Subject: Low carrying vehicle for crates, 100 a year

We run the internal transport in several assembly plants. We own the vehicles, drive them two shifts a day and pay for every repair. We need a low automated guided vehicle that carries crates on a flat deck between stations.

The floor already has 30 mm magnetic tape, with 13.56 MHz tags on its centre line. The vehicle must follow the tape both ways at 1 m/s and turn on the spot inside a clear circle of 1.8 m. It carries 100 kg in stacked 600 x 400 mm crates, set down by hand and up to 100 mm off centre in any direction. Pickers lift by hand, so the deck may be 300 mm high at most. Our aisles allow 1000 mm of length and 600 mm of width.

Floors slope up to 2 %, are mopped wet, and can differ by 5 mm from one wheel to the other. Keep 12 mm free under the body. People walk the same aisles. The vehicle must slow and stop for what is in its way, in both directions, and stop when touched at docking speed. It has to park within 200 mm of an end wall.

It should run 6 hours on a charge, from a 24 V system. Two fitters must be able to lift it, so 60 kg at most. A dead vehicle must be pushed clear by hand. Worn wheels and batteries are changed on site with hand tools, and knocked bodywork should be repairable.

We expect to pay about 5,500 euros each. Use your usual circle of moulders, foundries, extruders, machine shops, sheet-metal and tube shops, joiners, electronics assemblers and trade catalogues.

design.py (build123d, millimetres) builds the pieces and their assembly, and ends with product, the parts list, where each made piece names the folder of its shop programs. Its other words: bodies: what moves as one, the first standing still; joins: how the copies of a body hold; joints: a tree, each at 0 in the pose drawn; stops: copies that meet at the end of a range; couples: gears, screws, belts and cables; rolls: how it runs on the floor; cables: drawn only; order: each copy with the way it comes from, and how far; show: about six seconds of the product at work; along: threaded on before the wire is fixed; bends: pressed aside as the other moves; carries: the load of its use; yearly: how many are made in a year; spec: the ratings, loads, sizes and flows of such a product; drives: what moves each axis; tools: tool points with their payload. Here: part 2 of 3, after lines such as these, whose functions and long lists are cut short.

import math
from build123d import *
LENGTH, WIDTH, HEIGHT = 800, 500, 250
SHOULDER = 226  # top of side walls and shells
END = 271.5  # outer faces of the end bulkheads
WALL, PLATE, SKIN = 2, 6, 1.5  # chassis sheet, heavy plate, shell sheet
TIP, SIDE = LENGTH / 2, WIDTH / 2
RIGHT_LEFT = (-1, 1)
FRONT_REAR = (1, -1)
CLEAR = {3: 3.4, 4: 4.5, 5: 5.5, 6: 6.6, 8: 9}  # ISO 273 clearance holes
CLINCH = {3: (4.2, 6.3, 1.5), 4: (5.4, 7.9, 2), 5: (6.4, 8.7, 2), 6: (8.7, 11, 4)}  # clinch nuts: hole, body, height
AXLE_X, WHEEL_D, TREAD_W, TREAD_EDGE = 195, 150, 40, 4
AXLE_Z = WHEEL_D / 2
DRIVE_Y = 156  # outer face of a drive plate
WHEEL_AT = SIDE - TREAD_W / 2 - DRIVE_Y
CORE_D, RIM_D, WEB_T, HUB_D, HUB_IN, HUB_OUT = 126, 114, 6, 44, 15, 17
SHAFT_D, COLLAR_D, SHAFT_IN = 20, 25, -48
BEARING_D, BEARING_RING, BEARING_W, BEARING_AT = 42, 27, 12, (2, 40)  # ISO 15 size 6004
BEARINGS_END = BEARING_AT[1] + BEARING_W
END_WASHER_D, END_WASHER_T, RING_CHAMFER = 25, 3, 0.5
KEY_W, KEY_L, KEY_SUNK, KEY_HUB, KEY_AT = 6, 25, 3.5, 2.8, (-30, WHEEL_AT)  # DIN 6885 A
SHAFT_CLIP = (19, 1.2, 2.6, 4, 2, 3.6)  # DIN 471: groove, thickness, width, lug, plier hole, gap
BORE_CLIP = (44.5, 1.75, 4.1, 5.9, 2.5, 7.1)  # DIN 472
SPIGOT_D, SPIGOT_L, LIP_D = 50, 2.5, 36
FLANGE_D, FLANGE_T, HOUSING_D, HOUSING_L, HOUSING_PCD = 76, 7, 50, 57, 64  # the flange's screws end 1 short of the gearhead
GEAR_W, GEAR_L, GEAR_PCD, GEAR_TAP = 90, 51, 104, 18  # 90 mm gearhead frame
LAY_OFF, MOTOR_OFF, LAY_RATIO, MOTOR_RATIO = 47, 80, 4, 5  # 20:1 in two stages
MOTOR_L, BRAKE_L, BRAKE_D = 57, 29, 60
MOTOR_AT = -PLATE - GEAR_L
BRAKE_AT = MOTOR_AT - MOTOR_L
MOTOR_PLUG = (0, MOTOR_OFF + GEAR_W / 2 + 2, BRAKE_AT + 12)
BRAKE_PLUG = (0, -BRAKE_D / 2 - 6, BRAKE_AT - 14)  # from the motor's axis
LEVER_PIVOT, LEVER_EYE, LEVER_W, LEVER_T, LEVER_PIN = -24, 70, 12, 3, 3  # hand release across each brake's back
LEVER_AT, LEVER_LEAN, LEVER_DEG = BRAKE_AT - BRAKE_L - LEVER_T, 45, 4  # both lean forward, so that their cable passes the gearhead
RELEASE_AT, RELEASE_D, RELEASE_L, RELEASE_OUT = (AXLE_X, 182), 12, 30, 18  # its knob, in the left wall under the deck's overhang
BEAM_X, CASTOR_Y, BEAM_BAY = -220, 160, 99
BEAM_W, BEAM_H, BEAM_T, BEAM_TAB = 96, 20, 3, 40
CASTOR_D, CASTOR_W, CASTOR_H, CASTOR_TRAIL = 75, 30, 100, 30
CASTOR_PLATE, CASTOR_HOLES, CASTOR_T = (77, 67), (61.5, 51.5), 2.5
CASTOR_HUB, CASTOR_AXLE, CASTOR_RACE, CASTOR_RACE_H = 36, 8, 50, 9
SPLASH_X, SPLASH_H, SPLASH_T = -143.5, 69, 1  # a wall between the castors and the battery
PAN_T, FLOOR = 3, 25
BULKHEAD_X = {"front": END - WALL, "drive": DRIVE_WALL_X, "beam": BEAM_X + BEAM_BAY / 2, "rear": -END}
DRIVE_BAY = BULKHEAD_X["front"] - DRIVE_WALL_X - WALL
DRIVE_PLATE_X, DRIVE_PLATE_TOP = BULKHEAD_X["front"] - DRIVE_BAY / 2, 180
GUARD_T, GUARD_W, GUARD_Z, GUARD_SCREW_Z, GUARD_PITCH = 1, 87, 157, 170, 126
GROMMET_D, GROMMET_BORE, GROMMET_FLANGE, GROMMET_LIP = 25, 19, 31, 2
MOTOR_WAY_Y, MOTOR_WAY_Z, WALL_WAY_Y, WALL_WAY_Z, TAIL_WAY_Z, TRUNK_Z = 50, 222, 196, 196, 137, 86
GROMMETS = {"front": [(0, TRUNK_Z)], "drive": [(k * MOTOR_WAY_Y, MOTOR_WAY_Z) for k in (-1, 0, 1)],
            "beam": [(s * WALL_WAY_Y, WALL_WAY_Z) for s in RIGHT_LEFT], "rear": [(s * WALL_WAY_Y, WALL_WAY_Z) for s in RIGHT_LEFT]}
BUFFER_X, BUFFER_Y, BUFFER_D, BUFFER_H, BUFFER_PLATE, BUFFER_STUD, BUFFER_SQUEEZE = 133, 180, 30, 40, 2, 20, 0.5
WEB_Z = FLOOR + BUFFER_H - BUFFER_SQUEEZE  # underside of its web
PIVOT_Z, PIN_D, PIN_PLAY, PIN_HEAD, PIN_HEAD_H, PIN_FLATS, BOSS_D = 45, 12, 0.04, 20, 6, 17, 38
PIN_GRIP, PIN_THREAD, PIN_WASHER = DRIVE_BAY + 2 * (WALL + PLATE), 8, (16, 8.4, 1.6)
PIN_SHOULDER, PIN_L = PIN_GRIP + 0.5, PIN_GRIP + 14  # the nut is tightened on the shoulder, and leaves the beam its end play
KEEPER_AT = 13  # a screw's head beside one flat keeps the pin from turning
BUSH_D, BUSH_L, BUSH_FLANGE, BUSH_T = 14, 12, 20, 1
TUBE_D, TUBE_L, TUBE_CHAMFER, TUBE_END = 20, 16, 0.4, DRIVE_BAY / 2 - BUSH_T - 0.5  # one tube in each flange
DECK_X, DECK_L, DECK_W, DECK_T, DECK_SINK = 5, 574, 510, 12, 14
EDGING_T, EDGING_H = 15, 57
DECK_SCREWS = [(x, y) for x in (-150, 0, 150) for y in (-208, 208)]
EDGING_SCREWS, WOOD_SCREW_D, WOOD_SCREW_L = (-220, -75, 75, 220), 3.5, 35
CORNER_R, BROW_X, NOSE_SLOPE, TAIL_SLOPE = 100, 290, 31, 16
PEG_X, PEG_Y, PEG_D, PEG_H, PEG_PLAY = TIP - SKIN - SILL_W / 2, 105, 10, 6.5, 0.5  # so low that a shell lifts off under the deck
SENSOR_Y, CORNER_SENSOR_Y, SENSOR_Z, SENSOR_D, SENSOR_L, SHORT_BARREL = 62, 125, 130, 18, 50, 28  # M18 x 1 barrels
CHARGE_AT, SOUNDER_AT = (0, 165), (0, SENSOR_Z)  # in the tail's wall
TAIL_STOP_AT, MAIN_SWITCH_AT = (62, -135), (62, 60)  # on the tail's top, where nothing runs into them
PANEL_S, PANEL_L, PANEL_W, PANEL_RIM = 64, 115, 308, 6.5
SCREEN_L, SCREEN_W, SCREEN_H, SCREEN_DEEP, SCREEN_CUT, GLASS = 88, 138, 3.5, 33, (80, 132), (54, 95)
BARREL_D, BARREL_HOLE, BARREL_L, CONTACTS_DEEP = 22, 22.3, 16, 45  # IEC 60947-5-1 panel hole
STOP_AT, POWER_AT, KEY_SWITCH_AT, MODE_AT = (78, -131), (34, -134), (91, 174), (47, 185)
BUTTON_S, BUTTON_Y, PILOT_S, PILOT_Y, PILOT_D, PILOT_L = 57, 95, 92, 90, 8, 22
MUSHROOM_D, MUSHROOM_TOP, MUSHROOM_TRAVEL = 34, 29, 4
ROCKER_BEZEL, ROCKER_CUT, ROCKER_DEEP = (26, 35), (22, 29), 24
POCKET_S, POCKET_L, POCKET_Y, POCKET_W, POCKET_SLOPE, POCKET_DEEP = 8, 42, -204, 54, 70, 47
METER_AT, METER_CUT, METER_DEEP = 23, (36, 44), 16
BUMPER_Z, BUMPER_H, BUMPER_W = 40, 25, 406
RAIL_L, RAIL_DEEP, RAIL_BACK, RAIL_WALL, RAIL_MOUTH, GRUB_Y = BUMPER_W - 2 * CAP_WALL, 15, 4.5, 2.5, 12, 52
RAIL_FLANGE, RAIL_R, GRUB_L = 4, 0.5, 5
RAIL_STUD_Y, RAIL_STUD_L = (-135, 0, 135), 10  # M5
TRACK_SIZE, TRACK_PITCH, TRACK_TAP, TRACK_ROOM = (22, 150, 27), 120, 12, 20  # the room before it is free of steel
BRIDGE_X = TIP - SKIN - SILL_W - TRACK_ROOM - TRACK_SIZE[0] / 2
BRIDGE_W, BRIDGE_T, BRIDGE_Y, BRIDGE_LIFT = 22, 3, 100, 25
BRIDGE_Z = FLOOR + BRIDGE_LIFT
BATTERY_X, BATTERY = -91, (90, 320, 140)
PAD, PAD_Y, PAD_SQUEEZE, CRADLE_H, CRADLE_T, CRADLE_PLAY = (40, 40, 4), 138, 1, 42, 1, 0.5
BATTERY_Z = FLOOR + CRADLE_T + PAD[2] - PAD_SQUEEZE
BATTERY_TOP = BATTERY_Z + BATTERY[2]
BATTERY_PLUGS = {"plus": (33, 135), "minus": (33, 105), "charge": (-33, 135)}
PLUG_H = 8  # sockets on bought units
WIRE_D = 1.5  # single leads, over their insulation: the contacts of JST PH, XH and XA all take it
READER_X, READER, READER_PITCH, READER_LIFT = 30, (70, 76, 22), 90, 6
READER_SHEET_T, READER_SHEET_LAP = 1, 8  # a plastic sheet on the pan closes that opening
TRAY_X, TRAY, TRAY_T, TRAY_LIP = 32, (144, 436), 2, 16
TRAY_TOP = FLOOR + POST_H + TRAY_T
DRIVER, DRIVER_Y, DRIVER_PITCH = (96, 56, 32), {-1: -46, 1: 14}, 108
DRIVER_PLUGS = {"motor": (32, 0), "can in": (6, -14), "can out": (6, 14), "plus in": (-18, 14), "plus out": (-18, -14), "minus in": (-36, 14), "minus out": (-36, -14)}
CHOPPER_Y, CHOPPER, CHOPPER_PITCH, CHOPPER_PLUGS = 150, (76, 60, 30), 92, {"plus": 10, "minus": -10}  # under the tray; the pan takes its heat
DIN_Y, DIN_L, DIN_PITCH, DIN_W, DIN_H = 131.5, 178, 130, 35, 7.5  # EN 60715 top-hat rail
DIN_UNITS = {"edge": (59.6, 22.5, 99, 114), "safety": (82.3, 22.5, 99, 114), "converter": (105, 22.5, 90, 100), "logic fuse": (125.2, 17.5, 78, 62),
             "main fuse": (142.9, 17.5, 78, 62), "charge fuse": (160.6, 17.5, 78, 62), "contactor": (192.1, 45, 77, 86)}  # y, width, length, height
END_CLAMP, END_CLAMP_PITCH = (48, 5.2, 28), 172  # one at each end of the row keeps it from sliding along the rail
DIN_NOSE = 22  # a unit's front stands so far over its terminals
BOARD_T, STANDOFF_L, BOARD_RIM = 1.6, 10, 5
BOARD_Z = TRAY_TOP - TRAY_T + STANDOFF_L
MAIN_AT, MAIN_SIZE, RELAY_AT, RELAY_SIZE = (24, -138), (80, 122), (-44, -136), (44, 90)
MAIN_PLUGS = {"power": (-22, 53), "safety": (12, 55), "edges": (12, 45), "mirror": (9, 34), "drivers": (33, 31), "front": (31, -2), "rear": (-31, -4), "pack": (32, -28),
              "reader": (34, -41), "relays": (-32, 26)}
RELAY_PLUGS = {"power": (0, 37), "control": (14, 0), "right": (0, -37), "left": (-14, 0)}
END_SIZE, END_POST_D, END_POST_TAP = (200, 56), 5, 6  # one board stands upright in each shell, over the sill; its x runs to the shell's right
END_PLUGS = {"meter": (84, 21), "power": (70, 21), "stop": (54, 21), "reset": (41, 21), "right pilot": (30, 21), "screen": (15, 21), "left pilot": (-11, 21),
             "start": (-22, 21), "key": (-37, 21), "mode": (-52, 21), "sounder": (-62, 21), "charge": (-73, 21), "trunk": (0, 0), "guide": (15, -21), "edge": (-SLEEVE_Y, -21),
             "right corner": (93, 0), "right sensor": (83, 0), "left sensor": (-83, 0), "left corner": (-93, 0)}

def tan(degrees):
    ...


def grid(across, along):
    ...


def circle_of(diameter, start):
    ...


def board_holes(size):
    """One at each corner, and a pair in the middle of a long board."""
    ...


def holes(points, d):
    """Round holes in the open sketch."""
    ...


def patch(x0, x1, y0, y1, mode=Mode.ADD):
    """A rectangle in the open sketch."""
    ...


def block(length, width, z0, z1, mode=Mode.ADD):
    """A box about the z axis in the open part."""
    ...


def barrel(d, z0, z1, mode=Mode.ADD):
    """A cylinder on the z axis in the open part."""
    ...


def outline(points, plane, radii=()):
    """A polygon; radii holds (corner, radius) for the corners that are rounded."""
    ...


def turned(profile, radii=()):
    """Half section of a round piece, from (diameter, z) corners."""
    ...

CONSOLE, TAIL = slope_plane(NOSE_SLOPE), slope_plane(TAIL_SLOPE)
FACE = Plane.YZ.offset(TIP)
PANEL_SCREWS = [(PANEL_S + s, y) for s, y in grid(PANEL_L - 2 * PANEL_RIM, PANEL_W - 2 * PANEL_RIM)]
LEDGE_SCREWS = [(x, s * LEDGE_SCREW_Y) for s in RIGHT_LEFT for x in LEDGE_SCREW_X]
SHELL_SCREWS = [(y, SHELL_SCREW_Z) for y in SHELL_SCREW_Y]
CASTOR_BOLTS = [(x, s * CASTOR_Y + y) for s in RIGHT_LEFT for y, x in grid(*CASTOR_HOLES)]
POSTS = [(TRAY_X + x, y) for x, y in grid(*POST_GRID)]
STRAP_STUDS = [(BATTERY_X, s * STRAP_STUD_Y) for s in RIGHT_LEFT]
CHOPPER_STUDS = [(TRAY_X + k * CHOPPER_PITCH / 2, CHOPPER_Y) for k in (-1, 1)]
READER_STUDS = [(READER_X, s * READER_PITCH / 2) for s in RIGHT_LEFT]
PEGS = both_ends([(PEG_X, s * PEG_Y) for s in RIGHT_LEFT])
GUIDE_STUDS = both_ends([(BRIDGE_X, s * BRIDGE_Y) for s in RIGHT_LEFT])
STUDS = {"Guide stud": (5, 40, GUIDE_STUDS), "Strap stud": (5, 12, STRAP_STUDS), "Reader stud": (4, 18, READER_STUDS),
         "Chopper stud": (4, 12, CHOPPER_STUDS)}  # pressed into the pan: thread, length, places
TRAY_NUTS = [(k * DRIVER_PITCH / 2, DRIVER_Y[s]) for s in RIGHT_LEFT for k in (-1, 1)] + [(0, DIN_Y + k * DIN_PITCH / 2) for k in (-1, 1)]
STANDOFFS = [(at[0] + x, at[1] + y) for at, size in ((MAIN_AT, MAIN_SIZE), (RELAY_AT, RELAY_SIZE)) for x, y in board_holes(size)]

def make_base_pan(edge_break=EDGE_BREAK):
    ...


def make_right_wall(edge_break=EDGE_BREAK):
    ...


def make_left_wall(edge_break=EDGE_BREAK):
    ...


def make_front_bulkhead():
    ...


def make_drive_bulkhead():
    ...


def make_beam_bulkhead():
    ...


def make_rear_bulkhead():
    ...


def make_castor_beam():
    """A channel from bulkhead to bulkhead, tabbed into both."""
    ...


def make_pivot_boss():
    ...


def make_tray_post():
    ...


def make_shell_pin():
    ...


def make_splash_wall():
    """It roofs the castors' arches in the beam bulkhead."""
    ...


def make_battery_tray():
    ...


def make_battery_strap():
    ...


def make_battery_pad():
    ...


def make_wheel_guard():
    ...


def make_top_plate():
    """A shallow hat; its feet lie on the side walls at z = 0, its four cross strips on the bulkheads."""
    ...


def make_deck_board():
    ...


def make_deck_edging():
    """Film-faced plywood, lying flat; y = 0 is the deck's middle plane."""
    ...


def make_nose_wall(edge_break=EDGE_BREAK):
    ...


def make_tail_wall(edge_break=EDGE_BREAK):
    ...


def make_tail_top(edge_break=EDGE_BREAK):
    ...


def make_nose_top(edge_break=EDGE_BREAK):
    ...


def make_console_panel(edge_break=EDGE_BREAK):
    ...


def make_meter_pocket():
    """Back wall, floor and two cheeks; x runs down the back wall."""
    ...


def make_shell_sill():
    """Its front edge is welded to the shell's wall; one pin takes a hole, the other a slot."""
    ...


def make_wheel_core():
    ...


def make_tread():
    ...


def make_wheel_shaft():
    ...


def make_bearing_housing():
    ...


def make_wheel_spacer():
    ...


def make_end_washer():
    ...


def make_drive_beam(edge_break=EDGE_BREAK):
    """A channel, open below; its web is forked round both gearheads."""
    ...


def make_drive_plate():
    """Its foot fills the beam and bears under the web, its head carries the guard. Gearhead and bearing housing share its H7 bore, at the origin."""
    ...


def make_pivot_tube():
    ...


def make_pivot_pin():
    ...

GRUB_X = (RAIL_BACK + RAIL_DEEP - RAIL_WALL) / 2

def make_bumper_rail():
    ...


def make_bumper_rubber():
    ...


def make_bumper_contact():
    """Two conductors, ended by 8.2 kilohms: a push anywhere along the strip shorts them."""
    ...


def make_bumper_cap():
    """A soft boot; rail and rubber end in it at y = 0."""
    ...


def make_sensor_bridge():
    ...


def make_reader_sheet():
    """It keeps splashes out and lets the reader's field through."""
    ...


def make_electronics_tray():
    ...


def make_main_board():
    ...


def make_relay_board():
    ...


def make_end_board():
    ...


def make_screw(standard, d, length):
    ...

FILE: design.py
def make_wood_screw():
    d = WOOD_SCREW_D
    with BuildPart() as screw:
        revolve(turned([(0, -WOOD_SCREW_L), (0.3, -WOOD_SCREW_L), (d, 1.2 * d - WOOD_SCREW_L), (d, -d / 2), (2 * d, 0), (0, 0)]), Axis.Z)
        block(d, 0.7, -1.2, 0, Mode.SUBTRACT)
        block(0.7, d, -1.2, 0, Mode.SUBTRACT)
    return screw.part


def make_grub_screw():
    with BuildPart() as screw:
        barrel(4, -GRUB_L, 0)
        with BuildSketch():
            RegularPolygon(1, 6, major_radius=False)
        extrude(amount=-2, mode=Mode.SUBTRACT)
    return screw.part


def make_board_post():
    with BuildPart() as post:
        barrel(END_POST_D, 0, STANDOFF_L)
        barrel(END_POST_D + 1.5, 0, 1)
        barrel(3, STANDOFF_L - END_POST_TAP, STANDOFF_L, Mode.SUBTRACT)
    return post.part


def make_stud(d, length):
    with BuildPart() as stud:
        barrel(d, 0, length)
        chamfer(stud.edges().group_by(Axis.Z)[-1], 0.12 * d)
    return stud.part


def make_nut(d, flats, height, insert=0):
    with BuildPart() as nut:
        with BuildSketch():
            RegularPolygon(flats / 2, 6, major_radius=False)
        extrude(amount=height)
        if insert:
            barrel(flats - 1, height, height + insert)
        Hole(d / 2)
    return nut.part


LOCK_NUTS = {4: (7, 3.2, 1.8), 5: (8, 4.7, 1.5), 8: (13, 6.8, 2.4)}  # ISO 10511: flats, height, insert


def make_lock_nut(d):
    return make_nut(d, *LOCK_NUTS[d])


def make_clinch_nut(d):
    shank, body, height = CLINCH[d]
    with BuildPart() as nut:
        barrel(body, 0, height)
        barrel(shank, -0.9, 0)
        Hole(d / 2)
    return nut.part


def make_ring(outside, bore, length):
    with BuildPart() as ring:
        barrel(outside, 0, length)
        Hole(bore / 2)
    return ring.part


def make_shaft_circlip(groove, thickness, width, lug, hole, gap):
    inner, across = groove / 2, gap / 2 + hole
    with BuildPart() as ring:
        with BuildSketch() as flat:
            with Locations((0, 0.2 * width)):
                Circle(inner + 0.8 * width)  # off centre: the ring thins towards its lugs
            with Locations((-across, -0.6 * inner), (across, -0.6 * inner)):
                Rectangle(2 * hole, inner + lug, align=(Align.CENTER, Align.MAX))
            Circle(inner + lug, mode=Mode.INTERSECT)
            Circle(inner, mode=Mode.SUBTRACT)
            Rectangle(gap, inner + 2 * lug, align=(Align.CENTER, Align.MAX), mode=Mode.SUBTRACT)
            fillet(flat.vertices(), 0.15 * width)
            down = math.sqrt((inner + lug - hole) ** 2 - across**2)
            holes([(-across, -down), (across, -down)], hole)
        extrude(amount=thickness)
    return ring.part


def make_bore_circlip(groove, thickness, width, lug, hole, gap):
    outer = groove / 2
    reach, across = outer - lug + hole, gap / 2 + hole
    turn = math.asin(across / reach)
    with BuildPart() as ring:
        with BuildSketch() as flat:
            Circle(outer + width)
            with Locations((0, -0.2 * width)):
                Circle(outer - 0.8 * width, mode=Mode.SUBTRACT)
            with Locations(Rot(0, 0, math.degrees(turn)) * Pos(-gap / 4, -outer)):
                Rectangle(2 * hole + gap / 2, 2 * lug)
            mirror(about=Plane.YZ)
            Circle(outer, mode=Mode.INTERSECT)
            Rectangle(gap, 2 * outer, align=(Align.CENTER, Align.MAX), mode=Mode.SUBTRACT)
            fillet(flat.vertices(), 0.2 * width)
            holes([(s * across, -reach * math.cos(turn)) for s in (-1, 1)], hole)
        extrude(amount=thickness)
    return ring.part


def make_key():
    with BuildPart() as key:
        with BuildSketch():
            SlotOverall(KEY_L, KEY_W)
        extrude(amount=KEY_W)
    return key.part


def make_pivot_bush():
    with BuildPart() as bush:
        barrel(BUSH_D, BUSH_T - BUSH_L, 0)
        barrel(BUSH_FLANGE, 0, BUSH_T)
        Hole(PIN_D / 2)
    return bush.part


def make_buffer_stud():
    with BuildPart() as plate:
        barrel(BUFFER_D - 0.6, 0, BUFFER_PLATE)
        barrel(8, -BUFFER_STUD, 0)
        chamfer(plate.edges().group_by(Axis.Z)[0], 0.96)
    return plate.part


def make_buffer_rubber():
    with BuildPart() as rubber:
        barrel(BUFFER_D, BUFFER_PLATE, BUFFER_H)
        fillet(rubber.edges().group_by(Axis.Z)[-1], 2)
    return rubber.part


def make_grommet():
    with BuildPart() as grommet:
        barrel(GROMMET_FLANGE, -GROMMET_LIP, 0)
        barrel(GROMMET_FLANGE, WALL, WALL + GROMMET_LIP)
        fillet(grommet.edges().filter_by(GeomType.CIRCLE), 0.4 * GROMMET_LIP)
        barrel(GROMMET_D, 0, WALL)
        Hole(GROMMET_BORE / 2)
    return grommet.part


# ======== Castors: the plate's top is z = 0 ========

CASTOR_WHEEL_AT = (-CASTOR_TRAIL, 0, CASTOR_D / 2 - CASTOR_H)
CROWN = -CASTOR_T - CASTOR_RACE_H


def make_castor_plate():
    hanging = {"rotation": (180, 0, 0), "align": (Align.CENTER, Align.CENTER, Align.MIN)}
    with BuildPart() as plate:
        with BuildSketch():
            RectangleRounded(*CASTOR_PLATE, 2.5 * CASTOR_T)
            holes(grid(*CASTOR_HOLES), 8.2)
        extrude(amount=-CASTOR_T)
        with Locations((0, 0, -CASTOR_T)):  # upper ball race
            Cone(0.36 * CASTOR_RACE, 0.46 * CASTOR_RACE, 0.45 * CASTOR_RACE_H, **hanging)
        barrel(CASTOR_AXLE + 2, CROWN - CASTOR_T - 0.2, -CASTOR_T)  # king pin, riveted under the fork
        with Locations((0, 0, CROWN - CASTOR_T - 0.2)):
            Cone(0.8 * CASTOR_AXLE + 1, 0.6 * CASTOR_AXLE, 0.3 * CASTOR_AXLE, **hanging)
        Cylinder(0.8 * CASTOR_AXLE, CASTOR_T, mode=Mode.SUBTRACT)
    return plate.part


def make_castor_fork():
    x, _, z = CASTOR_WHEEL_AT
    with BuildPart() as fork:
        with BuildSketch(Plane.YZ):  # bent sheet: a crown and two legs
            with Locations((0, CROWN - CASTOR_H)):
                RectangleRounded(CASTOR_HUB + 2 * CASTOR_T, 2 * CASTOR_H, 2.5 * CASTOR_T)
                RectangleRounded(CASTOR_HUB, 2 * CASTOR_H - 2 * CASTOR_T, 1.5 * CASTOR_T, mode=Mode.SUBTRACT)
        extrude(amount=2 * CASTOR_D, both=True)
        with BuildSketch(Plane.XZ):
            with Locations((x, z)):
                Circle(1.3 * CASTOR_AXLE)
            with Locations((0, CROWN - CASTOR_RACE_H / 2)):
                Rectangle(CASTOR_RACE, CASTOR_RACE_H)
            make_hull()
        extrude(amount=CASTOR_D, both=True, mode=Mode.INTERSECT)
        with Locations((0, 0, CROWN)):  # lower ball race
            Cone(CASTOR_RACE / 2, 0.46 * CASTOR_RACE, 0.5 * CASTOR_RACE_H, align=(Align.CENTER, Align.CENTER, Align.MIN))
            Cylinder(CASTOR_AXLE / 2 + 1.1, 3 * CASTOR_RACE_H, mode=Mode.SUBTRACT)
        with Locations(Location(CASTOR_WHEEL_AT, (90, 0, 0))):
            Cylinder(CASTOR_AXLE / 2, CASTOR_HUB + 2 * CASTOR_T + 1.6 * CASTOR_AXLE)
        for s in (-1, 1):  # bolt head and nut
            with BuildSketch(Plane((x, s * (CASTOR_HUB / 2 + CASTOR_T), z), (1, 0, 0), (0, s, 0))):
                RegularPolygon(0.8 * CASTOR_AXLE, 6, major_radius=False)
            extrude(amount=0.65 * CASTOR_AXLE)
    return fork.part


def make_castor_wheel():
    with BuildPart() as wheel:
        with Locations(Location(CASTOR_WHEEL_AT, (90, 0, 0))):
            Cylinder(CASTOR_D / 2, CASTOR_W)
            fillet(wheel.edges().filter_by(GeomType.CIRCLE), 0.16 * CASTOR_W)
            for s in (-1, 1):
                barrel(0.76 * CASTOR_D, s * 0.47 * CASTOR_W, s * CASTOR_W, Mode.SUBTRACT)  # the rim lies in from the tread
                barrel(0.66 * CASTOR_D, s * 0.2 * CASTOR_W, s * CASTOR_W, Mode.SUBTRACT)
            Cylinder(0.9 * CASTOR_AXLE + 2, CASTOR_HUB - 0.4)
            Cylinder(CASTOR_AXLE / 2 + 0.1, CASTOR_HUB, mode=Mode.SUBTRACT)
    return wheel.part


# ======== Gearmotors, about the wheel's axle; gears are drawn at their pitch circles, simplified ========

SLOW_MESH, FAST_MESH = (-30, -14), (-45, -35)
LAY_PINION, MOTOR_PINION = 2 * LAY_OFF / (1 + LAY_RATIO), 2 * (MOTOR_OFF - LAY_OFF) / (1 + MOTOR_RATIO)
HOLLOW_D, ROTOR_D, ROTOR_SHAFT = 30, 44, 11


def make_gearhead_case():
    with BuildPart() as case:
        with BuildSketch(Plane.XY.offset(-PLATE)):
            with Locations((0, MOTOR_OFF / 2)):
                RectangleRounded(GEAR_W, GEAR_W + MOTOR_OFF, 5)
        extrude(amount=-GEAR_L)
        barrel(SPIGOT_D - 0.03, -PLATE, 3 - PLATE)
        for y, room, bore, ends in ((0, 78, HOLLOW_D, (MOTOR_AT, 0)), (LAY_OFF, 62, 8, (MOTOR_AT + 2, -PLATE - 2)), (MOTOR_OFF, 24, ROTOR_SHAFT, (MOTOR_AT, -20))):
            with Locations((0, y)):
                barrel(room, MOTOR_AT + 6, -PLATE - 6, Mode.SUBTRACT)
                barrel(bore + 0.1, *ends, Mode.SUBTRACT)
        with Locations(*circle_of(GEAR_PCD, 45)):
            barrel(8, -PLATE - GEAR_TAP, -PLATE, Mode.SUBTRACT)
    return case.part


def make_gearhead_output():
    with BuildPart() as gear:
        barrel(HOLLOW_D, MOTOR_AT, 3 - PLATE)
        barrel(HOLLOW_D + 6, MOTOR_AT + 6.1, -PLATE - 6.1)
        barrel(LAY_PINION * LAY_RATIO - 0.2, *SLOW_MESH)
        barrel(SHAFT_D, MOTOR_AT, 0, Mode.SUBTRACT)
        with Locations((SHAFT_D / 2, 0)):
            block(2 * KEY_HUB, KEY_W, MOTOR_AT, 0, Mode.SUBTRACT)
    return gear.part


def make_gearhead_layshaft():
    with BuildPart() as gear:
        barrel(8, MOTOR_AT + 2.1, -PLATE - 2.1)
        barrel(LAY_PINION - 0.2, FAST_MESH[1], SLOW_MESH[1])
        barrel(MOTOR_PINION * MOTOR_RATIO - 0.2, *FAST_MESH)
    return gear.part


def make_motor_stator():
    with BuildPart() as stator:
        with BuildSketch(Plane.XY.offset(MOTOR_AT)):
            RectangleRounded(GEAR_W, GEAR_W, 5)
        extrude(amount=-8)
        with BuildSketch(Plane.XY.offset(MOTOR_AT)):
            RectangleRounded(GEAR_W - 6, GEAR_W - 6, 26)
        extrude(amount=-MOTOR_L)
        barrel(ROTOR_D + 1, BRAKE_AT + 10, MOTOR_AT - 10, Mode.SUBTRACT)
        barrel(ROTOR_SHAFT + 0.1, BRAKE_AT, MOTOR_AT, Mode.SUBTRACT)
        with Locations((0, MOTOR_PLUG[1] - MOTOR_OFF - PLUG_H / 2, MOTOR_PLUG[2])):  # keyed socket: phases and Hall sensors
            Box(22, PLUG_H, 16)
    return stator.part


def make_motor_rotor():
    with BuildPart() as rotor:
        barrel(MOTOR_PINION - 0.2, MOTOR_AT + 6.1, FAST_MESH[1])
        barrel(ROTOR_SHAFT, BRAKE_AT, MOTOR_AT + 6.1)
        barrel(ROTOR_D, BRAKE_AT + 10.2, MOTOR_AT - 10.2)
        barrel(6, BRAKE_AT - 10, BRAKE_AT)
    return rotor.part


def make_brake_body():
    with BuildPart() as brake:
        barrel(BRAKE_D, BRAKE_AT - BRAKE_L, BRAKE_AT)
        chamfer(brake.edges().group_by(Axis.Z)[0], 2)
        barrel(36, BRAKE_AT - 4.4, BRAKE_AT, Mode.SUBTRACT)
        barrel(11.5, BRAKE_AT - 12, BRAKE_AT, Mode.SUBTRACT)
        with Locations((0, BRAKE_PLUG[1] + PLUG_H / 2, BRAKE_PLUG[2])):  # keyed socket: coil and release switch
            Box(12, PLUG_H, 10)
        with Locations((0, LEVER_PIVOT)):  # the lever's fork and pin
            block(LEVER_W + 6, 6, LEVER_AT - 2.5, BRAKE_AT - BRAKE_L + 2)
            block(LEVER_W + 0.2, 6, LEVER_AT - 2.5, BRAKE_AT - BRAKE_L, Mode.SUBTRACT)
        with Locations((0, LEVER_PIVOT, LEVER_AT)):
            Cylinder(LEVER_PIN / 2, LEVER_W + 6, rotation=(0, 90, 0))
    return brake.part


def make_brake_lever():
    """Drawn away from the brake's back, it lifts the armature off the disc."""
    with BuildPart() as lever:
        with BuildSketch(Plane.XY.offset(LEVER_AT)):
            patch(-LEVER_W / 2, LEVER_W / 2, LEVER_PIVOT, LEVER_EYE)
            with Locations((0, LEVER_EYE)):
                Circle(LEVER_W / 2)
            holes([(0, LEVER_EYE)], 2)
        extrude(amount=LEVER_T / 2, both=True)
        with Locations(Location((0, LEVER_PIVOT, LEVER_AT), (0, 90, 0))):
            Cylinder(LEVER_T - 0.2, LEVER_W)
            Cylinder(LEVER_PIN / 2 + 0.05, LEVER_W, mode=Mode.SUBTRACT)
    return lever.part


def make_brake_disc():
    with BuildPart() as disc:
        barrel(33, BRAKE_AT - 4.2, BRAKE_AT - 0.2)
        barrel(10.5, BRAKE_AT - 8, BRAKE_AT - 0.2)
        barrel(6, BRAKE_AT - 8, BRAKE_AT, Mode.SUBTRACT)
    return disc.part


# ======== Controls and sensors: the panel's front is z = 0 ========

CLIP_Y, RING_NUT_H = SCREEN_CUT[1] / 2 - 0.3, 3.5


def make_screen():
    with BuildPart() as screen:
        with BuildSketch():
            RectangleRounded(SCREEN_L, SCREEN_W, 2)
        extrude(amount=SCREEN_H)
        chamfer(screen.edges().group_by(Axis.Z)[-1], 1)
        block(SCREEN_CUT[0] - 0.6, SCREEN_CUT[1] - 0.6, -SCREEN_DEEP, 0)
        block(*GLASS, SCREEN_H - 1.5, SCREEN_H, Mode.SUBTRACT)
        with Locations(*[(0, s * CLIP_Y) for s in RIGHT_LEFT]):  # notches for its clips
            block(12.2, 1.2, -SKIN - 20, -SKIN - 16, Mode.SUBTRACT)
    return screen.part


def make_pane(length, width):
    with BuildPart() as pane:
        block(length, width, 0, 1)
    return pane.part


def make_screen_clip():
    """Its barb snaps into the screen's case, and its foot presses on the panel's back."""
    section = [(0, 0), (7, 0), (7, -2), (1.5, -4), (1.5, -20), (-0.5, -20), (0, -17)]
    with BuildPart() as clip:
        extrude(outline(section, Plane.YZ), amount=6, both=True)
    return clip.part


def make_bezel(d, height, bore, sunk):
    """Head of a 22 mm control: collar, threaded barrel, and the room for what the finger moves."""
    with BuildPart() as head:
        barrel(d, 0, height)
        chamfer(head.edges().group_by(Axis.Z)[-1], 1)
        barrel(BARREL_D, -BARREL_L, 0)
        barrel(bore, sunk, height, Mode.SUBTRACT)
    return head.part


def make_mushroom():
    with BuildPart() as head:
        barrel(MUSHROOM_D, MUSHROOM_TOP - 14, MUSHROOM_TOP)
        fillet(head.edges().group_by(Axis.Z)[-1], 6)
        fillet(head.edges().group_by(Axis.Z)[0], 1.5)
        barrel(17.8, MUSHROOM_TRAVEL, MUSHROOM_TOP - 14)
    return head.part


def make_button_cap():
    with BuildPart() as cap:
        barrel(25, 7, 16)
        fillet(cap.edges().group_by(Axis.Z)[-1], 4)
        barrel(17.8, 0, 7)
    return cap.part


def make_key_lock():
    with BuildPart() as lock:
        barrel(17.8, 0, 11)
        block(7, 2, 11, 16)
        with BuildSketch(Plane.XZ):  # the key's bow
            with Locations((0, 22)):
                RectangleRounded(17, 14, 5)
            holes([(0, 25)], 4)
        extrude(amount=1, both=True)
    return lock.part


def make_contact_block():
    with BuildPart() as contacts:
        block(29, 29, -BARREL_L - 6, -BARREL_L + 4)
        block(36, 20, -CONTACTS_DEEP, -BARREL_L - 6)
        barrel(BARREL_D, -BARREL_L, 0, Mode.SUBTRACT)
    return contacts.part


def make_ring_nut():
    with BuildPart() as nut:
        with BuildSketch():
            Circle(28 / 2)
            with PolarLocations(14.3, 8):
                Circle(1.2, mode=Mode.SUBTRACT)
            Circle(BARREL_D / 2, mode=Mode.SUBTRACT)
        extrude(amount=RING_NUT_H)
    return nut.part


def make_rocker_body():
    """Snap-in switch: a barb on each short side springs out behind the panel."""
    with BuildPart() as body:
        with BuildSketch():
            RectangleRounded(*ROCKER_BEZEL, 3)
        extrude(amount=6)
        chamfer(body.edges().group_by(Axis.Z)[-1], 1.5)
        block(ROCKER_CUT[0] - 0.3, ROCKER_CUT[1] - 0.3, -ROCKER_DEEP, 0)
        y = ROCKER_CUT[1] / 2
        extrude(outline([(-y - 0.4, -SKIN), (y + 0.4, -SKIN), (y - 0.2, -8), (0.2 - y, -8)], Plane.YZ), amount=5, both=True)
        barrel(16, 2, 6, Mode.SUBTRACT)
    return body.part


def make_rocker_button():
    with BuildPart() as button:
        barrel(15.8, 2, 12)
        fillet(button.edges().group_by(Axis.Z)[-1], 3)
    return button.part


def make_meter():
    """It snaps into the pocket's back wall from behind."""
    length, width = METER_CUT
    with BuildPart() as meter:
        block(length - 0.3, width - 0.3, -SKIN, 2.5)
        block(length + 3, width + 3, -METER_DEEP, -SKIN)
        extrude(outline([(-width / 2 - 0.4, 0), (width / 2 + 0.4, 0), (width / 2 - 0.2, 2.4), (0.2 - width / 2, 2.4)], Plane.YZ), amount=5, both=True)
        block(length - 7, width - 7, 1.5, 2.5, Mode.SUBTRACT)
    return meter.part


def make_barrel_unit(head, height, d, length):
    """Sensor, pilot lamp or sounder: a flat head on a threaded barrel, with its socket at the far end."""
    with BuildPart() as unit:
        barrel(head, 0, height)
        fillet(unit.edges().group_by(Axis.Z)[-1], 0.45 * height)
        barrel(d, -length, 0)
    return unit.part


def make_charge_socket():
    with BuildPart() as socket:
        barrel(27, 0, 3)
        barrel(BARREL_D, -SHORT_BARREL, 0)
        barrel(17, -9, 3, Mode.SUBTRACT)
        barrel(14, -9, 0)
        with PolarLocations(4, 3):  # the live contacts lie sunk in the insulator
            barrel(2.4, -9, 0, Mode.SUBTRACT)
    return socket.part


def make_main_switch():
    with BuildPart() as switch:
        with BuildSketch(Plane.XY.offset(-SKIN)):
            RectangleRounded(44, 44, 6)
        extrude(amount=SKIN - CONTACTS_DEEP)
        barrel(BARREL_D, -SKIN, 8)
        barrel(10, 0, 8, Mode.SUBTRACT)
        barrel(11, 0, 2, Mode.SUBTRACT)
    return switch.part


def make_main_knob():
    with BuildPart() as knob:
        barrel(9.9, 0, 8.5)
        revolve(turned([(0, 0), (9.6, 0), (10.7, 2), (0, 2)]), Axis.Z)  # it snaps into the switch
        block(2, 11, 0, 7, Mode.SUBTRACT)
        barrel(30, 8.5, 12)
        with BuildSketch(Plane.XY.offset(12)):
            SlotOverall(38, 9, rotation=90)
        extrude(amount=10)
    return knob.part


def make_release_body():
    with BuildPart() as body:
        barrel(RELEASE_D + 6, 0, 3)
        barrel(RELEASE_D, -RELEASE_L, 0)
        barrel(6.1, 6 - RELEASE_L, 3, Mode.SUBTRACT)
        Hole(2 / 2)  # for the wire
    return body.part


def make_release_knob():
    """A quarter turn locks it where it was pulled to."""
    with BuildPart() as knob:
        barrel(28, RELEASE_OUT - 7, RELEASE_OUT)
        fillet(knob.edges().filter_by(GeomType.CIRCLE), 2.5)
        barrel(6, 6 - RELEASE_L, RELEASE_OUT - 7)
    return knob.part


def make_guide_sensor():
    with BuildPart() as sensor:
        block(*TRACK_SIZE[:2], -TRACK_SIZE[2], 0)
        chamfer(sensor.edges().filter_by(Axis.Y), 1.5)
        with Locations(*[(0, s * TRACK_PITCH / 2) for s in RIGHT_LEFT]):
            Hole(4 / 2, TRACK_TAP)
        with Locations(Location((-TRACK_SIZE[0] / 2, 0, -10), (0, -90, 0))):  # M12 socket
            barrel(12, 0, PLUG_H)
    return sensor.part


def make_tag_reader():
    with BuildPart() as reader:
        with BuildSketch():
            RectangleRounded(*READER[:2], 6)
        extrude(amount=READER[2])
        block(20, READER_PITCH + 12, 0, 3)
        with Locations(*[(0, s * READER_PITCH / 2) for s in RIGHT_LEFT]):
            Hole(CLEAR[4] / 2)
        with Locations(Location((22, -READER[1] / 2, READER[2] / 2), (90, 0, 0))):
            barrel(12, 0, PLUG_H)
    return reader.part


# ======== Supply and switchgear ========

def make_battery():
    with BuildPart() as pack:
        with BuildSketch():
            RectangleRounded(*BATTERY[:2], 5)
        extrude(amount=BATTERY[2])
        with Locations(*BATTERY_PLUGS.values()):
            block(14, 16, BATTERY[2], BATTERY[2] + PLUG_H)
    return pack.part


def make_motor_driver():
    with BuildPart() as driver:
        block(DRIVER_PITCH + 12, DRIVER[1], 0, 3)
        block(*DRIVER[:2], 0, DRIVER[2])
        with Locations(*DRIVER_PLUGS.values()):
            block(13, 18, DRIVER[2], DRIVER[2] + PLUG_H)
        with Locations(*[(k * DRIVER_PITCH / 2, 0) for k in (-1, 1)]):
            Hole(CLEAR[4] / 2)
    return driver.part


def make_brake_chopper():
    """Its dump resistor lies on its base plate; its two terminals look to the left."""
    with BuildPart() as chopper:
        block(CHOPPER_PITCH + 12, CHOPPER[1], 0, 3)
        block(*CHOPPER[:2], 0, CHOPPER[2])
        with Locations(*[(x, (CHOPPER[1] + PLUG_H) / 2, CHOPPER[2] / 2) for x in CHOPPER_PLUGS.values()]):
            Box(13, PLUG_H, 14)
        with Locations(*[(k * CHOPPER_PITCH / 2, 0) for k in (-1, 1)]):
            Hole(CLEAR[4] / 2)
    return chopper.part


def make_din_rail():
    with BuildPart() as rail:
        for width, z0, z1, mode in ((27, 0, DIN_H, Mode.ADD), (DIN_W, DIN_H - 1, DIN_H, Mode.ADD), (25, 1, DIN_H, Mode.SUBTRACT)):
            block(width, DIN_L, z0, z1, mode)
        with Locations(*[(0, k * DIN_PITCH / 2) for k in (-1, 1)]):
            Hole(CLEAR[4] / 2)
    return rail.part


def rail_seat(width):
    """The foot of the open part stands on the rail at z = 0, and snaps under both lips."""
    block(DIN_W + 0.1, width, -1.05, 0, Mode.SUBTRACT)
    block(DIN_W - 1, width, -4, 0, Mode.SUBTRACT)


def make_din_unit(name):
    """Its terminals lie on its two shoulders."""
    _, width, length, height = DIN_UNITS[name]
    with BuildPart() as unit:
        block(length, width, -4, height - DIN_NOSE)
        block(45, width, 0, height)
        rail_seat(width)
    return unit.part


def make_end_clamp():
    """The steel claw in its foot, which bites into the rail's lips, is not drawn"""
    length, width, height = END_CLAMP
    with BuildPart() as clamp:
        block(length, width, -4, height)
        rail_seat(width)
    return clamp.part


# ======== Places ========

def toward(at, way):
    """A place whose z axis points the given way."""
    return Location(Plane(at, z_dir=way))


def on_console(at, lift=0):
    return Location(CONSOLE) * Pos(*at, lift)


UP, DOWN, AHEAD, ASTERN = (0, 0, 1), (0, 0, -1), (1, 0, 0), (-1, 0, 0)
FLIP = Rot(180, 0, 0)
ENDS = [Rot(0, 0, 0), Rot(0, 0, 180)]
DRIVES = [Location(Plane((AXLE_X, s * DRIVE_Y, AXLE_Z), (-s, 0, 0), (0, s, 0))) for s in RIGHT_LEFT]
GUARDS = [Pos(DRIVE_PLATE_X, s * DRIVE_Y, GUARD_Z) * Rot(0, 0, 90 - 90 * s) for s in RIGHT_LEFT]
CASTORS = [Pos(BEAM_X, s * CASTOR_Y, CASTOR_H) for s in RIGHT_LEFT]
BUMPERS = [end * Pos(TIP, 0, BUMPER_Z) for end in ENDS]
BUFFERS = [Pos(BUFFER_X, s * BUFFER_Y, WEB_Z) * FLIP for s in RIGHT_LEFT]
PIVOT = Pos(DRIVE_PLATE_X, 0, PIVOT_Z)
BRIDGES = [end * Pos(BRIDGE_X, 0, BRIDGE_Z) for end in ENDS]
END_BOARDS = [end * Location(Plane((TIP - SKIN - STANDOFF_L, 0, TRUNK_Z), (0, -1, 0), ASTERN)) for end in ENDS]
END_HOLES = [board * Pos(*p) for board in END_BOARDS for p in board_holes(END_SIZE)]
BRAKES = [drive * Pos(0, MOTOR_OFF) * Rot(0, 0, s * LEVER_LEAN) for drive, s in zip(DRIVES, RIGHT_LEFT)]
RELEASE = toward((RELEASE_AT[0], SIDE, RELEASE_AT[1]), (0, 1, 0))
EDGINGS = [Location(Plane((DECK_X, s * DECK_W / 2, HEIGHT + DECK_T / 2), (-s, 0, 0), (0, s, 0))) for s in RIGHT_LEFT]

SENSORS = [end * Location(FACE) * Pos(s * SENSOR_Y, SENSOR_Z) for end in ENDS for s in RIGHT_LEFT]
CORNER_SENSORS = [end * Location(FACE) * Pos(s * CORNER_SENSOR_Y, SENSOR_Z) for end in ENDS for s in RIGHT_LEFT]
CHARGE, SOUNDER = (ENDS[1] * Location(FACE) * Pos(*at) for at in (CHARGE_AT, SOUNDER_AT))
TAIL_STOP, MAIN_SWITCH = (ENDS[1] * Location(TAIL) * Pos(*at) for at in (TAIL_STOP_AT, MAIN_SWITCH_AT))
SCREEN, STOP, POWER = (on_console(at, SKIN) for at in ((PANEL_S, 0), STOP_AT, POWER_AT))
STOP_BUTTONS = [STOP, TAIL_STOP]
BUTTONS = [on_console((BUTTON_S, s * BUTTON_Y), SKIN) for s in RIGHT_LEFT]
PILOTS = [on_console((PILOT_S, s * PILOT_Y), SKIN) for s in RIGHT_LEFT]
KEY_SWITCH, MODE = on_console(KEY_SWITCH_AT), on_console(MODE_AT)
POCKET = on_console((POCKET_S, POCKET_Y), -SKIN) * Rot(0, POCKET_SLOPE - NOSE_SLOPE, 0)
METER = POCKET * Pos(METER_AT, 0)
BEHIND = Pos(0, 0, -SKIN) * FLIP  # a nut on the back of a panel
ON_TRAY = Pos(TRAY_X, 0, TRAY_TOP)
CHOPPER_PLACE = Pos(TRAY_X, CHOPPER_Y, FLOOR)
PADS = [Pos(BATTERY_X + x, y, FLOOR + CRADLE_T) for x, y in grid(PAD[0] + 4, 2 * PAD_Y)] + [Pos(BATTERY_X, s * PAD_Y, BATTERY_TOP - PAD_SQUEEZE) for s in RIGHT_LEFT]
PIN = Location(Plane((END + PLATE, 0, PIVOT_Z), (0, 1, 0), ASTERN))
BOSSES = [Location(Plane((DRIVE_PLATE_X + e * (DRIVE_BAY / 2 + WALL), 0, PIVOT_Z), UP, (e, 0, 0))) for e in FRONT_REAR]
GROMMET_PLACES = [toward((BULKHEAD_X[which], y, z), AHEAD) for which in GROMMETS for y, z in GROMMETS[which]]

# A screw without a lock nut goes in with medium threadlocker, which is not listed
SCREWS = {  # name: standard, thread, length, places
    "Gearhead screw": ("ISO4762", 8, 20, [drive * Pos(*p) for drive in DRIVES for p in circle_of(GEAR_PCD, 45)]),
    "Housing screw": ("ISO4762", 5, 12, [drive * Pos(*p, FLANGE_T) for drive in DRIVES for p in circle_of(HOUSING_PCD, 0)]),
    "Wheel screw": ("ISO7380", 8, 16, [drive * Pos(0, 0, WHEEL_AT + HUB_OUT + END_WASHER_T) for drive in DRIVES]),
    "Guard screw": ("ISO7380", 4, 10, [guard * toward((k * GUARD_PITCH / 2, -PLATE, GUARD_SCREW_Z - GUARD_Z), (0, -1, 0)) for guard in GUARDS for k in (-1, 1)]),
    "Castor screw": ("ISO7380", 8, 16, [toward((BEAM_X + x, y, CASTOR_H - CASTOR_T), DOWN) for x, y in CASTOR_BOLTS]),
    "Keeper screw": ("ISO4762", 5, 8, [BOSSES[0] * Pos(KEEPER_AT, 0, PLATE)]),
    "Sensor screw": ("ISO7380", 4, 12, [bridge * Pos(0, s * TRACK_PITCH / 2, BRIDGE_T) for bridge in BRIDGES for s in RIGHT_LEFT]),
    "End board screw": ("ISO7380", 3, 6, [hole * Pos(0, 0, BOARD_T) for hole in END_HOLES]),
    "Panel screw": ("ISO7380", 3, 6, [on_console(p, SKIN) for p in PANEL_SCREWS]),
    "Shell screw": ("ISO7380", 5, 10, [end * toward((END + SKIN, y, z), AHEAD) for end in ENDS for y, z in SHELL_SCREWS]),
    "Driver screw": ("ISO7380", 4, 8, [ON_TRAY * Pos(*p, 3) for p in TRAY_NUTS[:4]]),
    "DIN rail screw": ("ISO7380", 4, 6, [ON_TRAY * Pos(*p, 1) for p in TRAY_NUTS[4:]]),
    "Board screw": ("ISO7380", 3, 6, [Pos(TRAY_X + x, y, BOARD_Z + BOARD_T) for x, y in STANDOFFS]),
    "Tray screw": ("ISO7380", 5, 10, [Pos(*p, TRAY_TOP) for p in POSTS]),
    "Top plate screw": ("ISO7380", 6, 10, [Pos(*p, SHOULDER + WALL) for p in LEDGE_SCREWS]),
    "Deck screw": ("ISO10642", 6, 20, [Pos(*p, HEIGHT + DECK_T - 0.3) for p in DECK_SCREWS]),
}


def each(piece, places):
    return [place * piece for place in places]


def screws(name):
    return each(make_screw(*SCREWS[name][:3]), SCREWS[name][3])


def studs(name):
    d, length, points = STUDS[name]
    return each(make_stud(d, length), [Pos(*p, FLOOR - PAN_T) for p in points])


def on_axles(*at):
    return [drive * Pos(*at) for drive in DRIVES]


def on_din_rail(name):
    return ON_TRAY * Pos(0, DIN_UNITS[name][0], DIN_H)


if __name__ == "__main__":
    assembly = Compound(children=[
        Pos(0, 0, FLOOR - PAN_T) * make_base_pan(),  # Base pan-1
        *studs("Guide stud"),  # Guide stud
        *studs("Strap stud"),  # Strap stud
        *studs("Reader stud"),  # Reader stud
        *studs("Chopper stud"),  # Chopper stud
        make_right_wall(),  # Right wall-1
        make_left_wall(),  # Left wall-1
        Location(Plane.YZ.offset(BULKHEAD_X["front"])) * make_front_bulkhead(),  # Front bulkhead-1
        Location(Plane.YZ.offset(BULKHEAD_X["drive"])) * make_drive_bulkhead(),  # Drive bulkhead-1
        Location(Plane.YZ.offset(BULKHEAD_X["beam"])) * make_beam_bulkhead(),  # Beam bulkhead-1
        Location(Plane.YZ.offset(BULKHEAD_X["rear"])) * make_rear_bulkhead(),  # Rear bulkhead-1
        *each(make_castor_beam(), CASTORS),  # Castor beam
        *each(make_pivot_boss(), BOSSES),  # Pivot boss
        *each(make_tray_post(), [Pos(*p, FLOOR) for p in POSTS]),  # Tray post
        *each(make_shell_pin(), [Pos(*p, FLOOR) for p in PEGS]),  # Shell pin
        Pos(SPLASH_X, 0, FLOOR) * make_splash_wall(),  # Splash wall-1
        Pos(BATTERY_X, 0, FLOOR) * make_battery_tray(),  # Battery tray-1
        *each(make_clinch_nut(6), [Pos(*p, SHOULDER - WALL) * FLIP for p in LEDGE_SCREWS]),  # Ledge nut
        *each(make_clinch_nut(5), [end * toward((END - WALL, y, z), ASTERN) for end in ENDS for y, z in SHELL_SCREWS]),  # Bulkhead nut
        *each(make_grommet(), GROMMET_PLACES),  # Grommet
        *each(make_wheel_guard(), GUARDS),  # Wheel guard
        *each(make_clinch_nut(4), [guard * toward((k * GUARD_PITCH / 2, GUARD_T, GUARD_SCREW_Z - GUARD_Z), (0, 1, 0)) for guard in GUARDS for k in (-1, 1)]),  # Guard nut
        *screws("Guard screw"),  # Guard screw

        *each(make_gearhead_case(), DRIVES),  # Gearhead case
        *each(make_gearhead_output(), DRIVES),  # Gearhead output
        *each(make_gearhead_layshaft(), on_axles(0, LAY_OFF)),  # Gearhead layshaft
        *each(make_motor_stator(), on_axles(0, MOTOR_OFF)),  # Motor stator
        *each(make_motor_rotor(), on_axles(0, MOTOR_OFF)),  # Motor rotor
        *each(make_brake_body(), BRAKES),  # Brake body
        *each(make_brake_lever(), BRAKES),  # Brake lever
        *each(make_brake_disc(), on_axles(0, MOTOR_OFF)),  # Brake disc
        *screws("Gearhead screw"),  # Gearhead screw
        *each(make_bearing_housing(), DRIVES),  # Bearing housing
        *each(make_wheel_shaft(), DRIVES),  # Wheel shaft
        *each(make_ring(BEARING_RING, SHAFT_D, BEARING_W), [drive * Pos(0, 0, z) for drive in DRIVES for z in BEARING_AT]),  # Bearing inner ring
        *each(make_ring(BEARING_D, BEARING_RING + 0.2, BEARING_W), [drive * Pos(0, 0, z) for drive in DRIVES for z in BEARING_AT]),  # Bearing outer ring
        *each(make_shaft_circlip(*SHAFT_CLIP), on_axles(0, 0, BEARING_AT[0] - SHAFT_CLIP[1])),  # Shaft circlip
        *each(make_bore_circlip(*BORE_CLIP), on_axles(0, 0, BEARINGS_END)),  # Bore circlip
        *each(make_key(), [drive * Pos(SHAFT_D / 2 - KEY_SUNK, 0, z) * Rot(0, 90, 0) for drive in DRIVES for z in KEY_AT]),  # Key
        *screws("Housing screw"),  # Housing screw
        *each(make_wheel_spacer(), on_axles(0, 0, BEARINGS_END)),  # Wheel spacer
        *each(make_wheel_core(), on_axles(0, 0, WHEEL_AT)),  # Wheel core
        *each(make_tread(), on_axles(0, 0, WHEEL_AT)),  # Tread
        *each(make_end_washer(), on_axles(0, 0, WHEEL_AT + HUB_OUT)),  # End washer
        *screws("Wheel screw"),  # Wheel screw
        RELEASE * make_release_body(),  # Brake release body-1
        RELEASE * make_release_knob(),  # Brake release knob-1
        RELEASE * Pos(0, 0, -WALL) * FLIP * make_nut(RELEASE_D, 17, 4),  # Brake release nut-1

        PIVOT * make_drive_beam(),  # Drive beam-1
        *each(make_drive_plate(), [Pos(AXLE_X, y, AXLE_Z) * Rot(90, 0, 0) for y in (PLATE - DRIVE_Y, DRIVE_Y)]),  # Drive plate
        *each(make_pivot_tube(), [PIVOT * toward((e * (TUBE_END - TUBE_L / 2), 0, 0), AHEAD) for e in FRONT_REAR]),  # Pivot tube
        *each(make_pivot_bush(), [PIVOT * toward((e * TUBE_END, 0, 0), (e, 0, 0)) for e in FRONT_REAR]),  # Pivot bush
        *each(make_buffer_stud(), BUFFERS),  # Buffer stud
        *each(make_buffer_rubber(), BUFFERS),  # Buffer rubber
        *each(make_lock_nut(8), [buffer * Pos(0, 0, -BEAM_T) * FLIP for buffer in BUFFERS]),  # Buffer nut
        PIN * make_pivot_pin(),  # Pivot pin-1
        *screws("Keeper screw"),  # Keeper screw
        PIN * Pos(0, 0, PIN_SHOULDER) * make_ring(*PIN_WASHER),  # Pivot washer-1
        PIN * Pos(0, 0, PIN_SHOULDER + PIN_WASHER[2]) * make_lock_nut(PIN_THREAD),  # Pivot nut-1
        *each(make_castor_plate(), [castor * Rot(0, 0, 90) for castor in CASTORS]),  # Castor plate
        *each(make_castor_fork(), CASTORS),  # Castor fork
        *each(make_castor_wheel(), CASTORS),  # Castor wheel
        *screws("Castor screw"),  # Castor screw
        *each(make_lock_nut(8), [Pos(BEAM_X + x, y, CASTOR_H + BEAM_T) for x, y in CASTOR_BOLTS]),  # Castor nut

        *each(make_bumper_rail(), BUMPERS),  # Bumper rail
        *each(make_bumper_rubber(), BUMPERS),  # Bumper rubber
        *each(make_bumper_contact(), BUMPERS),  # Bumper contact
        *each(make_bumper_cap(), [bumper * Rot(90 - 90 * s, 0, 0) * Pos(0, RAIL_L / 2) for bumper in BUMPERS for s in RIGHT_LEFT]),  # Bumper cap
        *each(make_grub_screw(), [bumper * Pos(GRUB_X, s * GRUB_Y, BUMPER_H / 2) for bumper in BUMPERS for s in RIGHT_LEFT]),  # Grub screw
        *each(make_lock_nut(5), [bumper * toward((-SKIN, y, 0), ASTERN) for bumper in BUMPERS for y in RAIL_STUD_Y]),  # Rail nut
        *each(make_ring(10, 5.3, BRIDGE_LIFT), [Pos(*p, FLOOR) for p in GUIDE_STUDS]),  # Bridge spacer
        *each(make_sensor_bridge(), BRIDGES),  # Sensor bridge
        *each(make_guide_sensor(), BRIDGES),  # Guide sensor
        *screws("Sensor screw"),  # Sensor screw
        *each(make_lock_nut(5), [Pos(*p, BRIDGE_Z + BRIDGE_T) for p in GUIDE_STUDS]),  # Guide nut

        make_nose_wall(),  # Nose wall-1
        make_nose_top(),  # Nose top-1
        POCKET * make_meter_pocket(),  # Meter pocket-1
        ENDS[1] * make_tail_wall(),  # Tail wall-1
        ENDS[1] * make_tail_top(),  # Tail top-1
        *each(make_shell_sill(), [end * Pos(PEG_X, 0, FLOOR) for end in ENDS]),  # Shell sill
        *screws("Shell screw"),  # Shell screw
        *each(make_board_post(), [hole * Pos(0, 0, -STANDOFF_L) for hole in END_HOLES]),  # Board post
        *each(make_end_board(), END_BOARDS),  # End board
        *screws("End board screw"),  # End board screw
        Location(CONSOLE) * make_console_panel(),  # Console panel-1
        *each(make_clinch_nut(3), [on_console(p) * BEHIND for p in PANEL_SCREWS]),  # Panel nut
        *screws("Panel screw"),  # Panel screw
        SCREEN * make_screen(),  # Touch screen-1
        SCREEN * Pos(0, 0, SCREEN_H - 1.5) * make_pane(*GLASS),  # Screen glass-1
        *each(make_screen_clip(), [SCREEN * end * Pos(0, CLIP_Y, -SKIN) for end in ENDS]),  # Screen clip
        *each(make_bezel(29, 9, 18, 0), STOP_BUTTONS),  # Stop button body
        *each(make_mushroom(), STOP_BUTTONS),  # Stop button head
        *each(make_contact_block(), STOP_BUTTONS),  # Stop button contacts
        *each(make_bezel(27, 4, 18, -3), BUTTONS),  # Push button body
        BUTTONS[0] * make_button_cap(),  # Amber button-1
        BUTTONS[1] * make_button_cap(),  # Green button-1
        *each(make_contact_block(), BUTTONS),  # Push button contacts
        KEY_SWITCH * make_bezel(27, 10, 18, 0),  # Key switch body-1
        KEY_SWITCH * make_key_lock(),  # Key switch lock-1
        KEY_SWITCH * make_contact_block(),  # Key switch contacts-1
        *each(make_rocker_body(), [POWER, MODE]),  # Snap-in switch body
        POWER * make_rocker_button(),  # Lit button-1
        MODE * make_rocker_button(),  # Black button-1
        *each(make_barrel_unit(11, 5, PILOT_D, PILOT_L), PILOTS),  # Pilot lamp
        *each(make_nut(PILOT_D, 10, 2), [pilot * BEHIND for pilot in PILOTS]),  # Pilot lamp nut
        METER * make_meter(),  # Battery meter-1
        METER * Pos(0, 0, 1.5) * make_pane(METER_CUT[0] - 7, METER_CUT[1] - 7),  # Meter glass-1
        *each(make_barrel_unit(21, 3, SENSOR_D, SENSOR_L), SENSORS),  # Obstacle sensor
        *each(make_barrel_unit(20, 4, SENSOR_D, SHORT_BARREL), CORNER_SENSORS),  # Corner sensor
        *each(make_nut(SENSOR_D, 24, 4), [unit * BEHIND for unit in SENSORS + CORNER_SENSORS]),  # Sensor nut
        MAIN_SWITCH * make_main_switch(),  # Main switch-1
        MAIN_SWITCH * make_main_knob(),  # Main switch knob-1
        CHARGE * make_charge_socket(),  # Charge socket-1
        SOUNDER * make_barrel_unit(28, 6, BARREL_D, SHORT_BARREL),  # Sounder-1
        *each(make_ring_nut(), [unit * BEHIND for unit in (STOP, *BUTTONS, KEY_SWITCH, CHARGE, SOUNDER, TAIL_STOP)] + [MAIN_SWITCH]),  # Ring nut

        Pos(READER_X, 0, FLOOR + READER_LIFT) * make_tag_reader(),  # Tag reader-1
        Pos(READER_X, 0, FLOOR) * make_reader_sheet(),  # Reader sheet-1
        *each(make_ring(9, 4.3, READER_LIFT - READER_SHEET_T), [Pos(*p, FLOOR + READER_SHEET_T) for p in READER_STUDS]),  # Reader spacer
        *each(make_lock_nut(4), [Pos(*p, FLOOR + READER_LIFT + 3) for p in READER_STUDS]),  # Reader nut
        CHOPPER_PLACE * make_brake_chopper(),  # Brake chopper-1
        *each(make_lock_nut(4), [Pos(*p, FLOOR + 3) for p in CHOPPER_STUDS]),  # Chopper nut
        ON_TRAY * make_electronics_tray(),  # Electronics tray-1
        *each(make_clinch_nut(4), [ON_TRAY * Pos(*p, -TRAY_T) * FLIP for p in TRAY_NUTS]),  # Tray nut
        *each(make_ring(CLINCH[3][0], 3, STANDOFF_L), [ON_TRAY * Pos(*p, -TRAY_T) for p in STANDOFFS]),  # Standoff
        Pos(TRAY_X + MAIN_AT[0], MAIN_AT[1], BOARD_Z) * make_main_board(),  # Main board-1
        Pos(TRAY_X + RELAY_AT[0], RELAY_AT[1], BOARD_Z) * make_relay_board(),  # Relay board-1
        *screws("Board screw"),  # Board screw
        *each(make_motor_driver(), [ON_TRAY * Pos(0, DRIVER_Y[s]) for s in RIGHT_LEFT]),  # Motor driver
        *screws("Driver screw"),  # Driver screw
        ON_TRAY * Pos(0, DIN_Y) * make_din_rail(),  # DIN rail-1
        *screws("DIN rail screw"),  # DIN rail screw
        on_din_rail("edge") * make_din_unit("edge"),  # Edge relay-1
        on_din_rail("safety") * make_din_unit("safety"),  # Safety relay-1
        on_din_rail("converter") * make_din_unit("converter"),  # Converter-1
        on_din_rail("logic fuse") * make_din_unit("logic fuse"),  # Logic fuse-1
        on_din_rail("main fuse") * make_din_unit("main fuse"),  # Main fuse-1
        on_din_rail("charge fuse") * make_din_unit("charge fuse"),  # Charge fuse-1
        on_din_rail("contactor") * make_din_unit("contactor"),  # Contactor-1
        *each(make_end_clamp(), [ON_TRAY * Pos(0, DIN_Y + k * END_CLAMP_PITCH / 2, DIN_H) for k in (-1, 1)]),  # End clamp
        *screws("Tray screw"),  # Tray screw
        *each(make_battery_pad(), PADS),  # Battery pad
        Pos(BATTERY_X, 0, BATTERY_Z) * make_battery(),  # Battery-1
        Pos(BATTERY_X, 0, FLOOR) * make_battery_strap(),  # Battery strap-1
        *each(make_lock_nut(5), [Pos(*p, FLOOR + SKIN) for p in STRAP_STUDS]),  # Strap nut

        Pos(0, 0, SHOULDER) * make_top_plate(),  # Top plate-1
        *each(make_clinch_nut(6), [Pos(*p, HEIGHT - WALL) * FLIP for p in DECK_SCREWS]),  # Deck nut
        *screws("Top plate screw"),  # Top plate screw
        Pos(DECK_X, 0, HEIGHT) * make_deck_board(),  # Deck board-1
        *each(make_deck_edging(), EDGINGS),  # Deck edging
        *each(make_wood_screw(), [edging * Pos(x, 0, EDGING_T) for edging in EDGINGS for x in EDGING_SCREWS]),  # Edging screw
        *screws("Deck screw"),  # Deck screw
    ])


# ======== Harness: plugs, ties and the service loops of the trunks and the tail's leads are not drawn, simplified ========

def point(place, *at):
    return tuple((place * Pos(*at)).position)


def heading(place, *way):
    return tuple(Vector(point(place, *way)) - place.position)


def cable(d, colour, *stations):
    """A cable through (point, direction) stations on the chassis, or (point, direction, body)."""
    return {"d": d, "finish": colour + " rubber",
            "through": [[*(body or ["chassis"]), [round(v, 1) for v in at], [round(v, 3) for v in way]] for at, way, *body in stations]}


def laid(d, colour, *corners):
    """A cable along straight runs, with bends of four diameters' radius at the corners."""
    corners = [Vector(c) for c in corners]
    ways = [(b - a).normalized() for a, b in zip(corners, corners[1:])]
    stations = [(corners[0], ways[0])]
    for corner, before, after in zip(corners[1:], ways, ways[1:]):
        back = 4 * d * tan(before.get_angle(after) / 2)
        stations += [(corner - before * back, before), (corner + after * back, after)]
    return cable(d, colour, *stations, (corners[-1], ways[-1]))


def jumper(d, colour, start, end, z, *via):
    """Up from one socket, across at height z, and down into the other."""
    return laid(d, colour, start, (*start[:2], z), *[(*p, z) for p in via], (*end[:2], z), end)


def rocking(lead):
    """A cable whose first straight run rocks with the drive beam."""
    for station in lead["through"][:2]:
        station[0] = "drive beam"
    return lead


def din_terminal(name, end, across=0):
    _, _, length, height = DIN_UNITS[name]
    return point(on_din_rail(name), end * (length / 2 - 7), across, height - DIN_NOSE)


def driver_plug(side, name):
    x, y = DRIVER_PLUGS[name]
    return point(ON_TRAY, x, DRIVER_Y[side] + y, DRIVER[2] + PLUG_H)


def main_plug(name):
    return (TRAY_X + MAIN_AT[0] + MAIN_PLUGS[name][0], MAIN_AT[1] + MAIN_PLUGS[name][1], BOARD_Z + BOARD_T)


def relay_plug(name):
    return (TRAY_X + RELAY_AT[0] + RELAY_PLUGS[name][0], RELAY_AT[1] + RELAY_PLUGS[name][1], BOARD_Z + BOARD_T)


def battery_plug(name, across=0):
    return (BATTERY_X + BATTERY_PLUGS[name][0], BATTERY_PLUGS[name][1] + across, BATTERY_TOP + PLUG_H)


def end_plug(end, name, across=0):
    return point(END_BOARDS[end], END_PLUGS[name][0] + across, END_PLUGS[name][1], BOARD_T)


def lead(end, plug, unit, deep, *via, d=4, across=0, reach=(60, 25)):
    """From a plug on a shell's board, in a bight, to the back of a control or sensor."""
    start, inward = Vector(end_plug(end, plug, across)), Vector(heading(END_BOARDS[end], *UP))
    out, back = start + inward * reach[0], Vector(point(unit, 0, 0, -deep - reach[1]))
    bight = via or [((out + back) / 2, (back - out).normalized())]
    return cable(d, "grey", (start, inward), *bight, (point(unit, 0, 0, -deep), heading(unit, *UP)))


def pair(end, plug, unit, deep, *via, side=0, **more):
    """A lead to each terminal of a switch, lamp or sounder; side picks a contact, and counts pairs of pins from the plug's middle."""
    return [lead(end, plug, unit * Pos(12 * side, 2.5 * k), deep, *via, d=WIRE_D, across=5 * side - 1.25 * k, **more) for k in (-1, 1)]
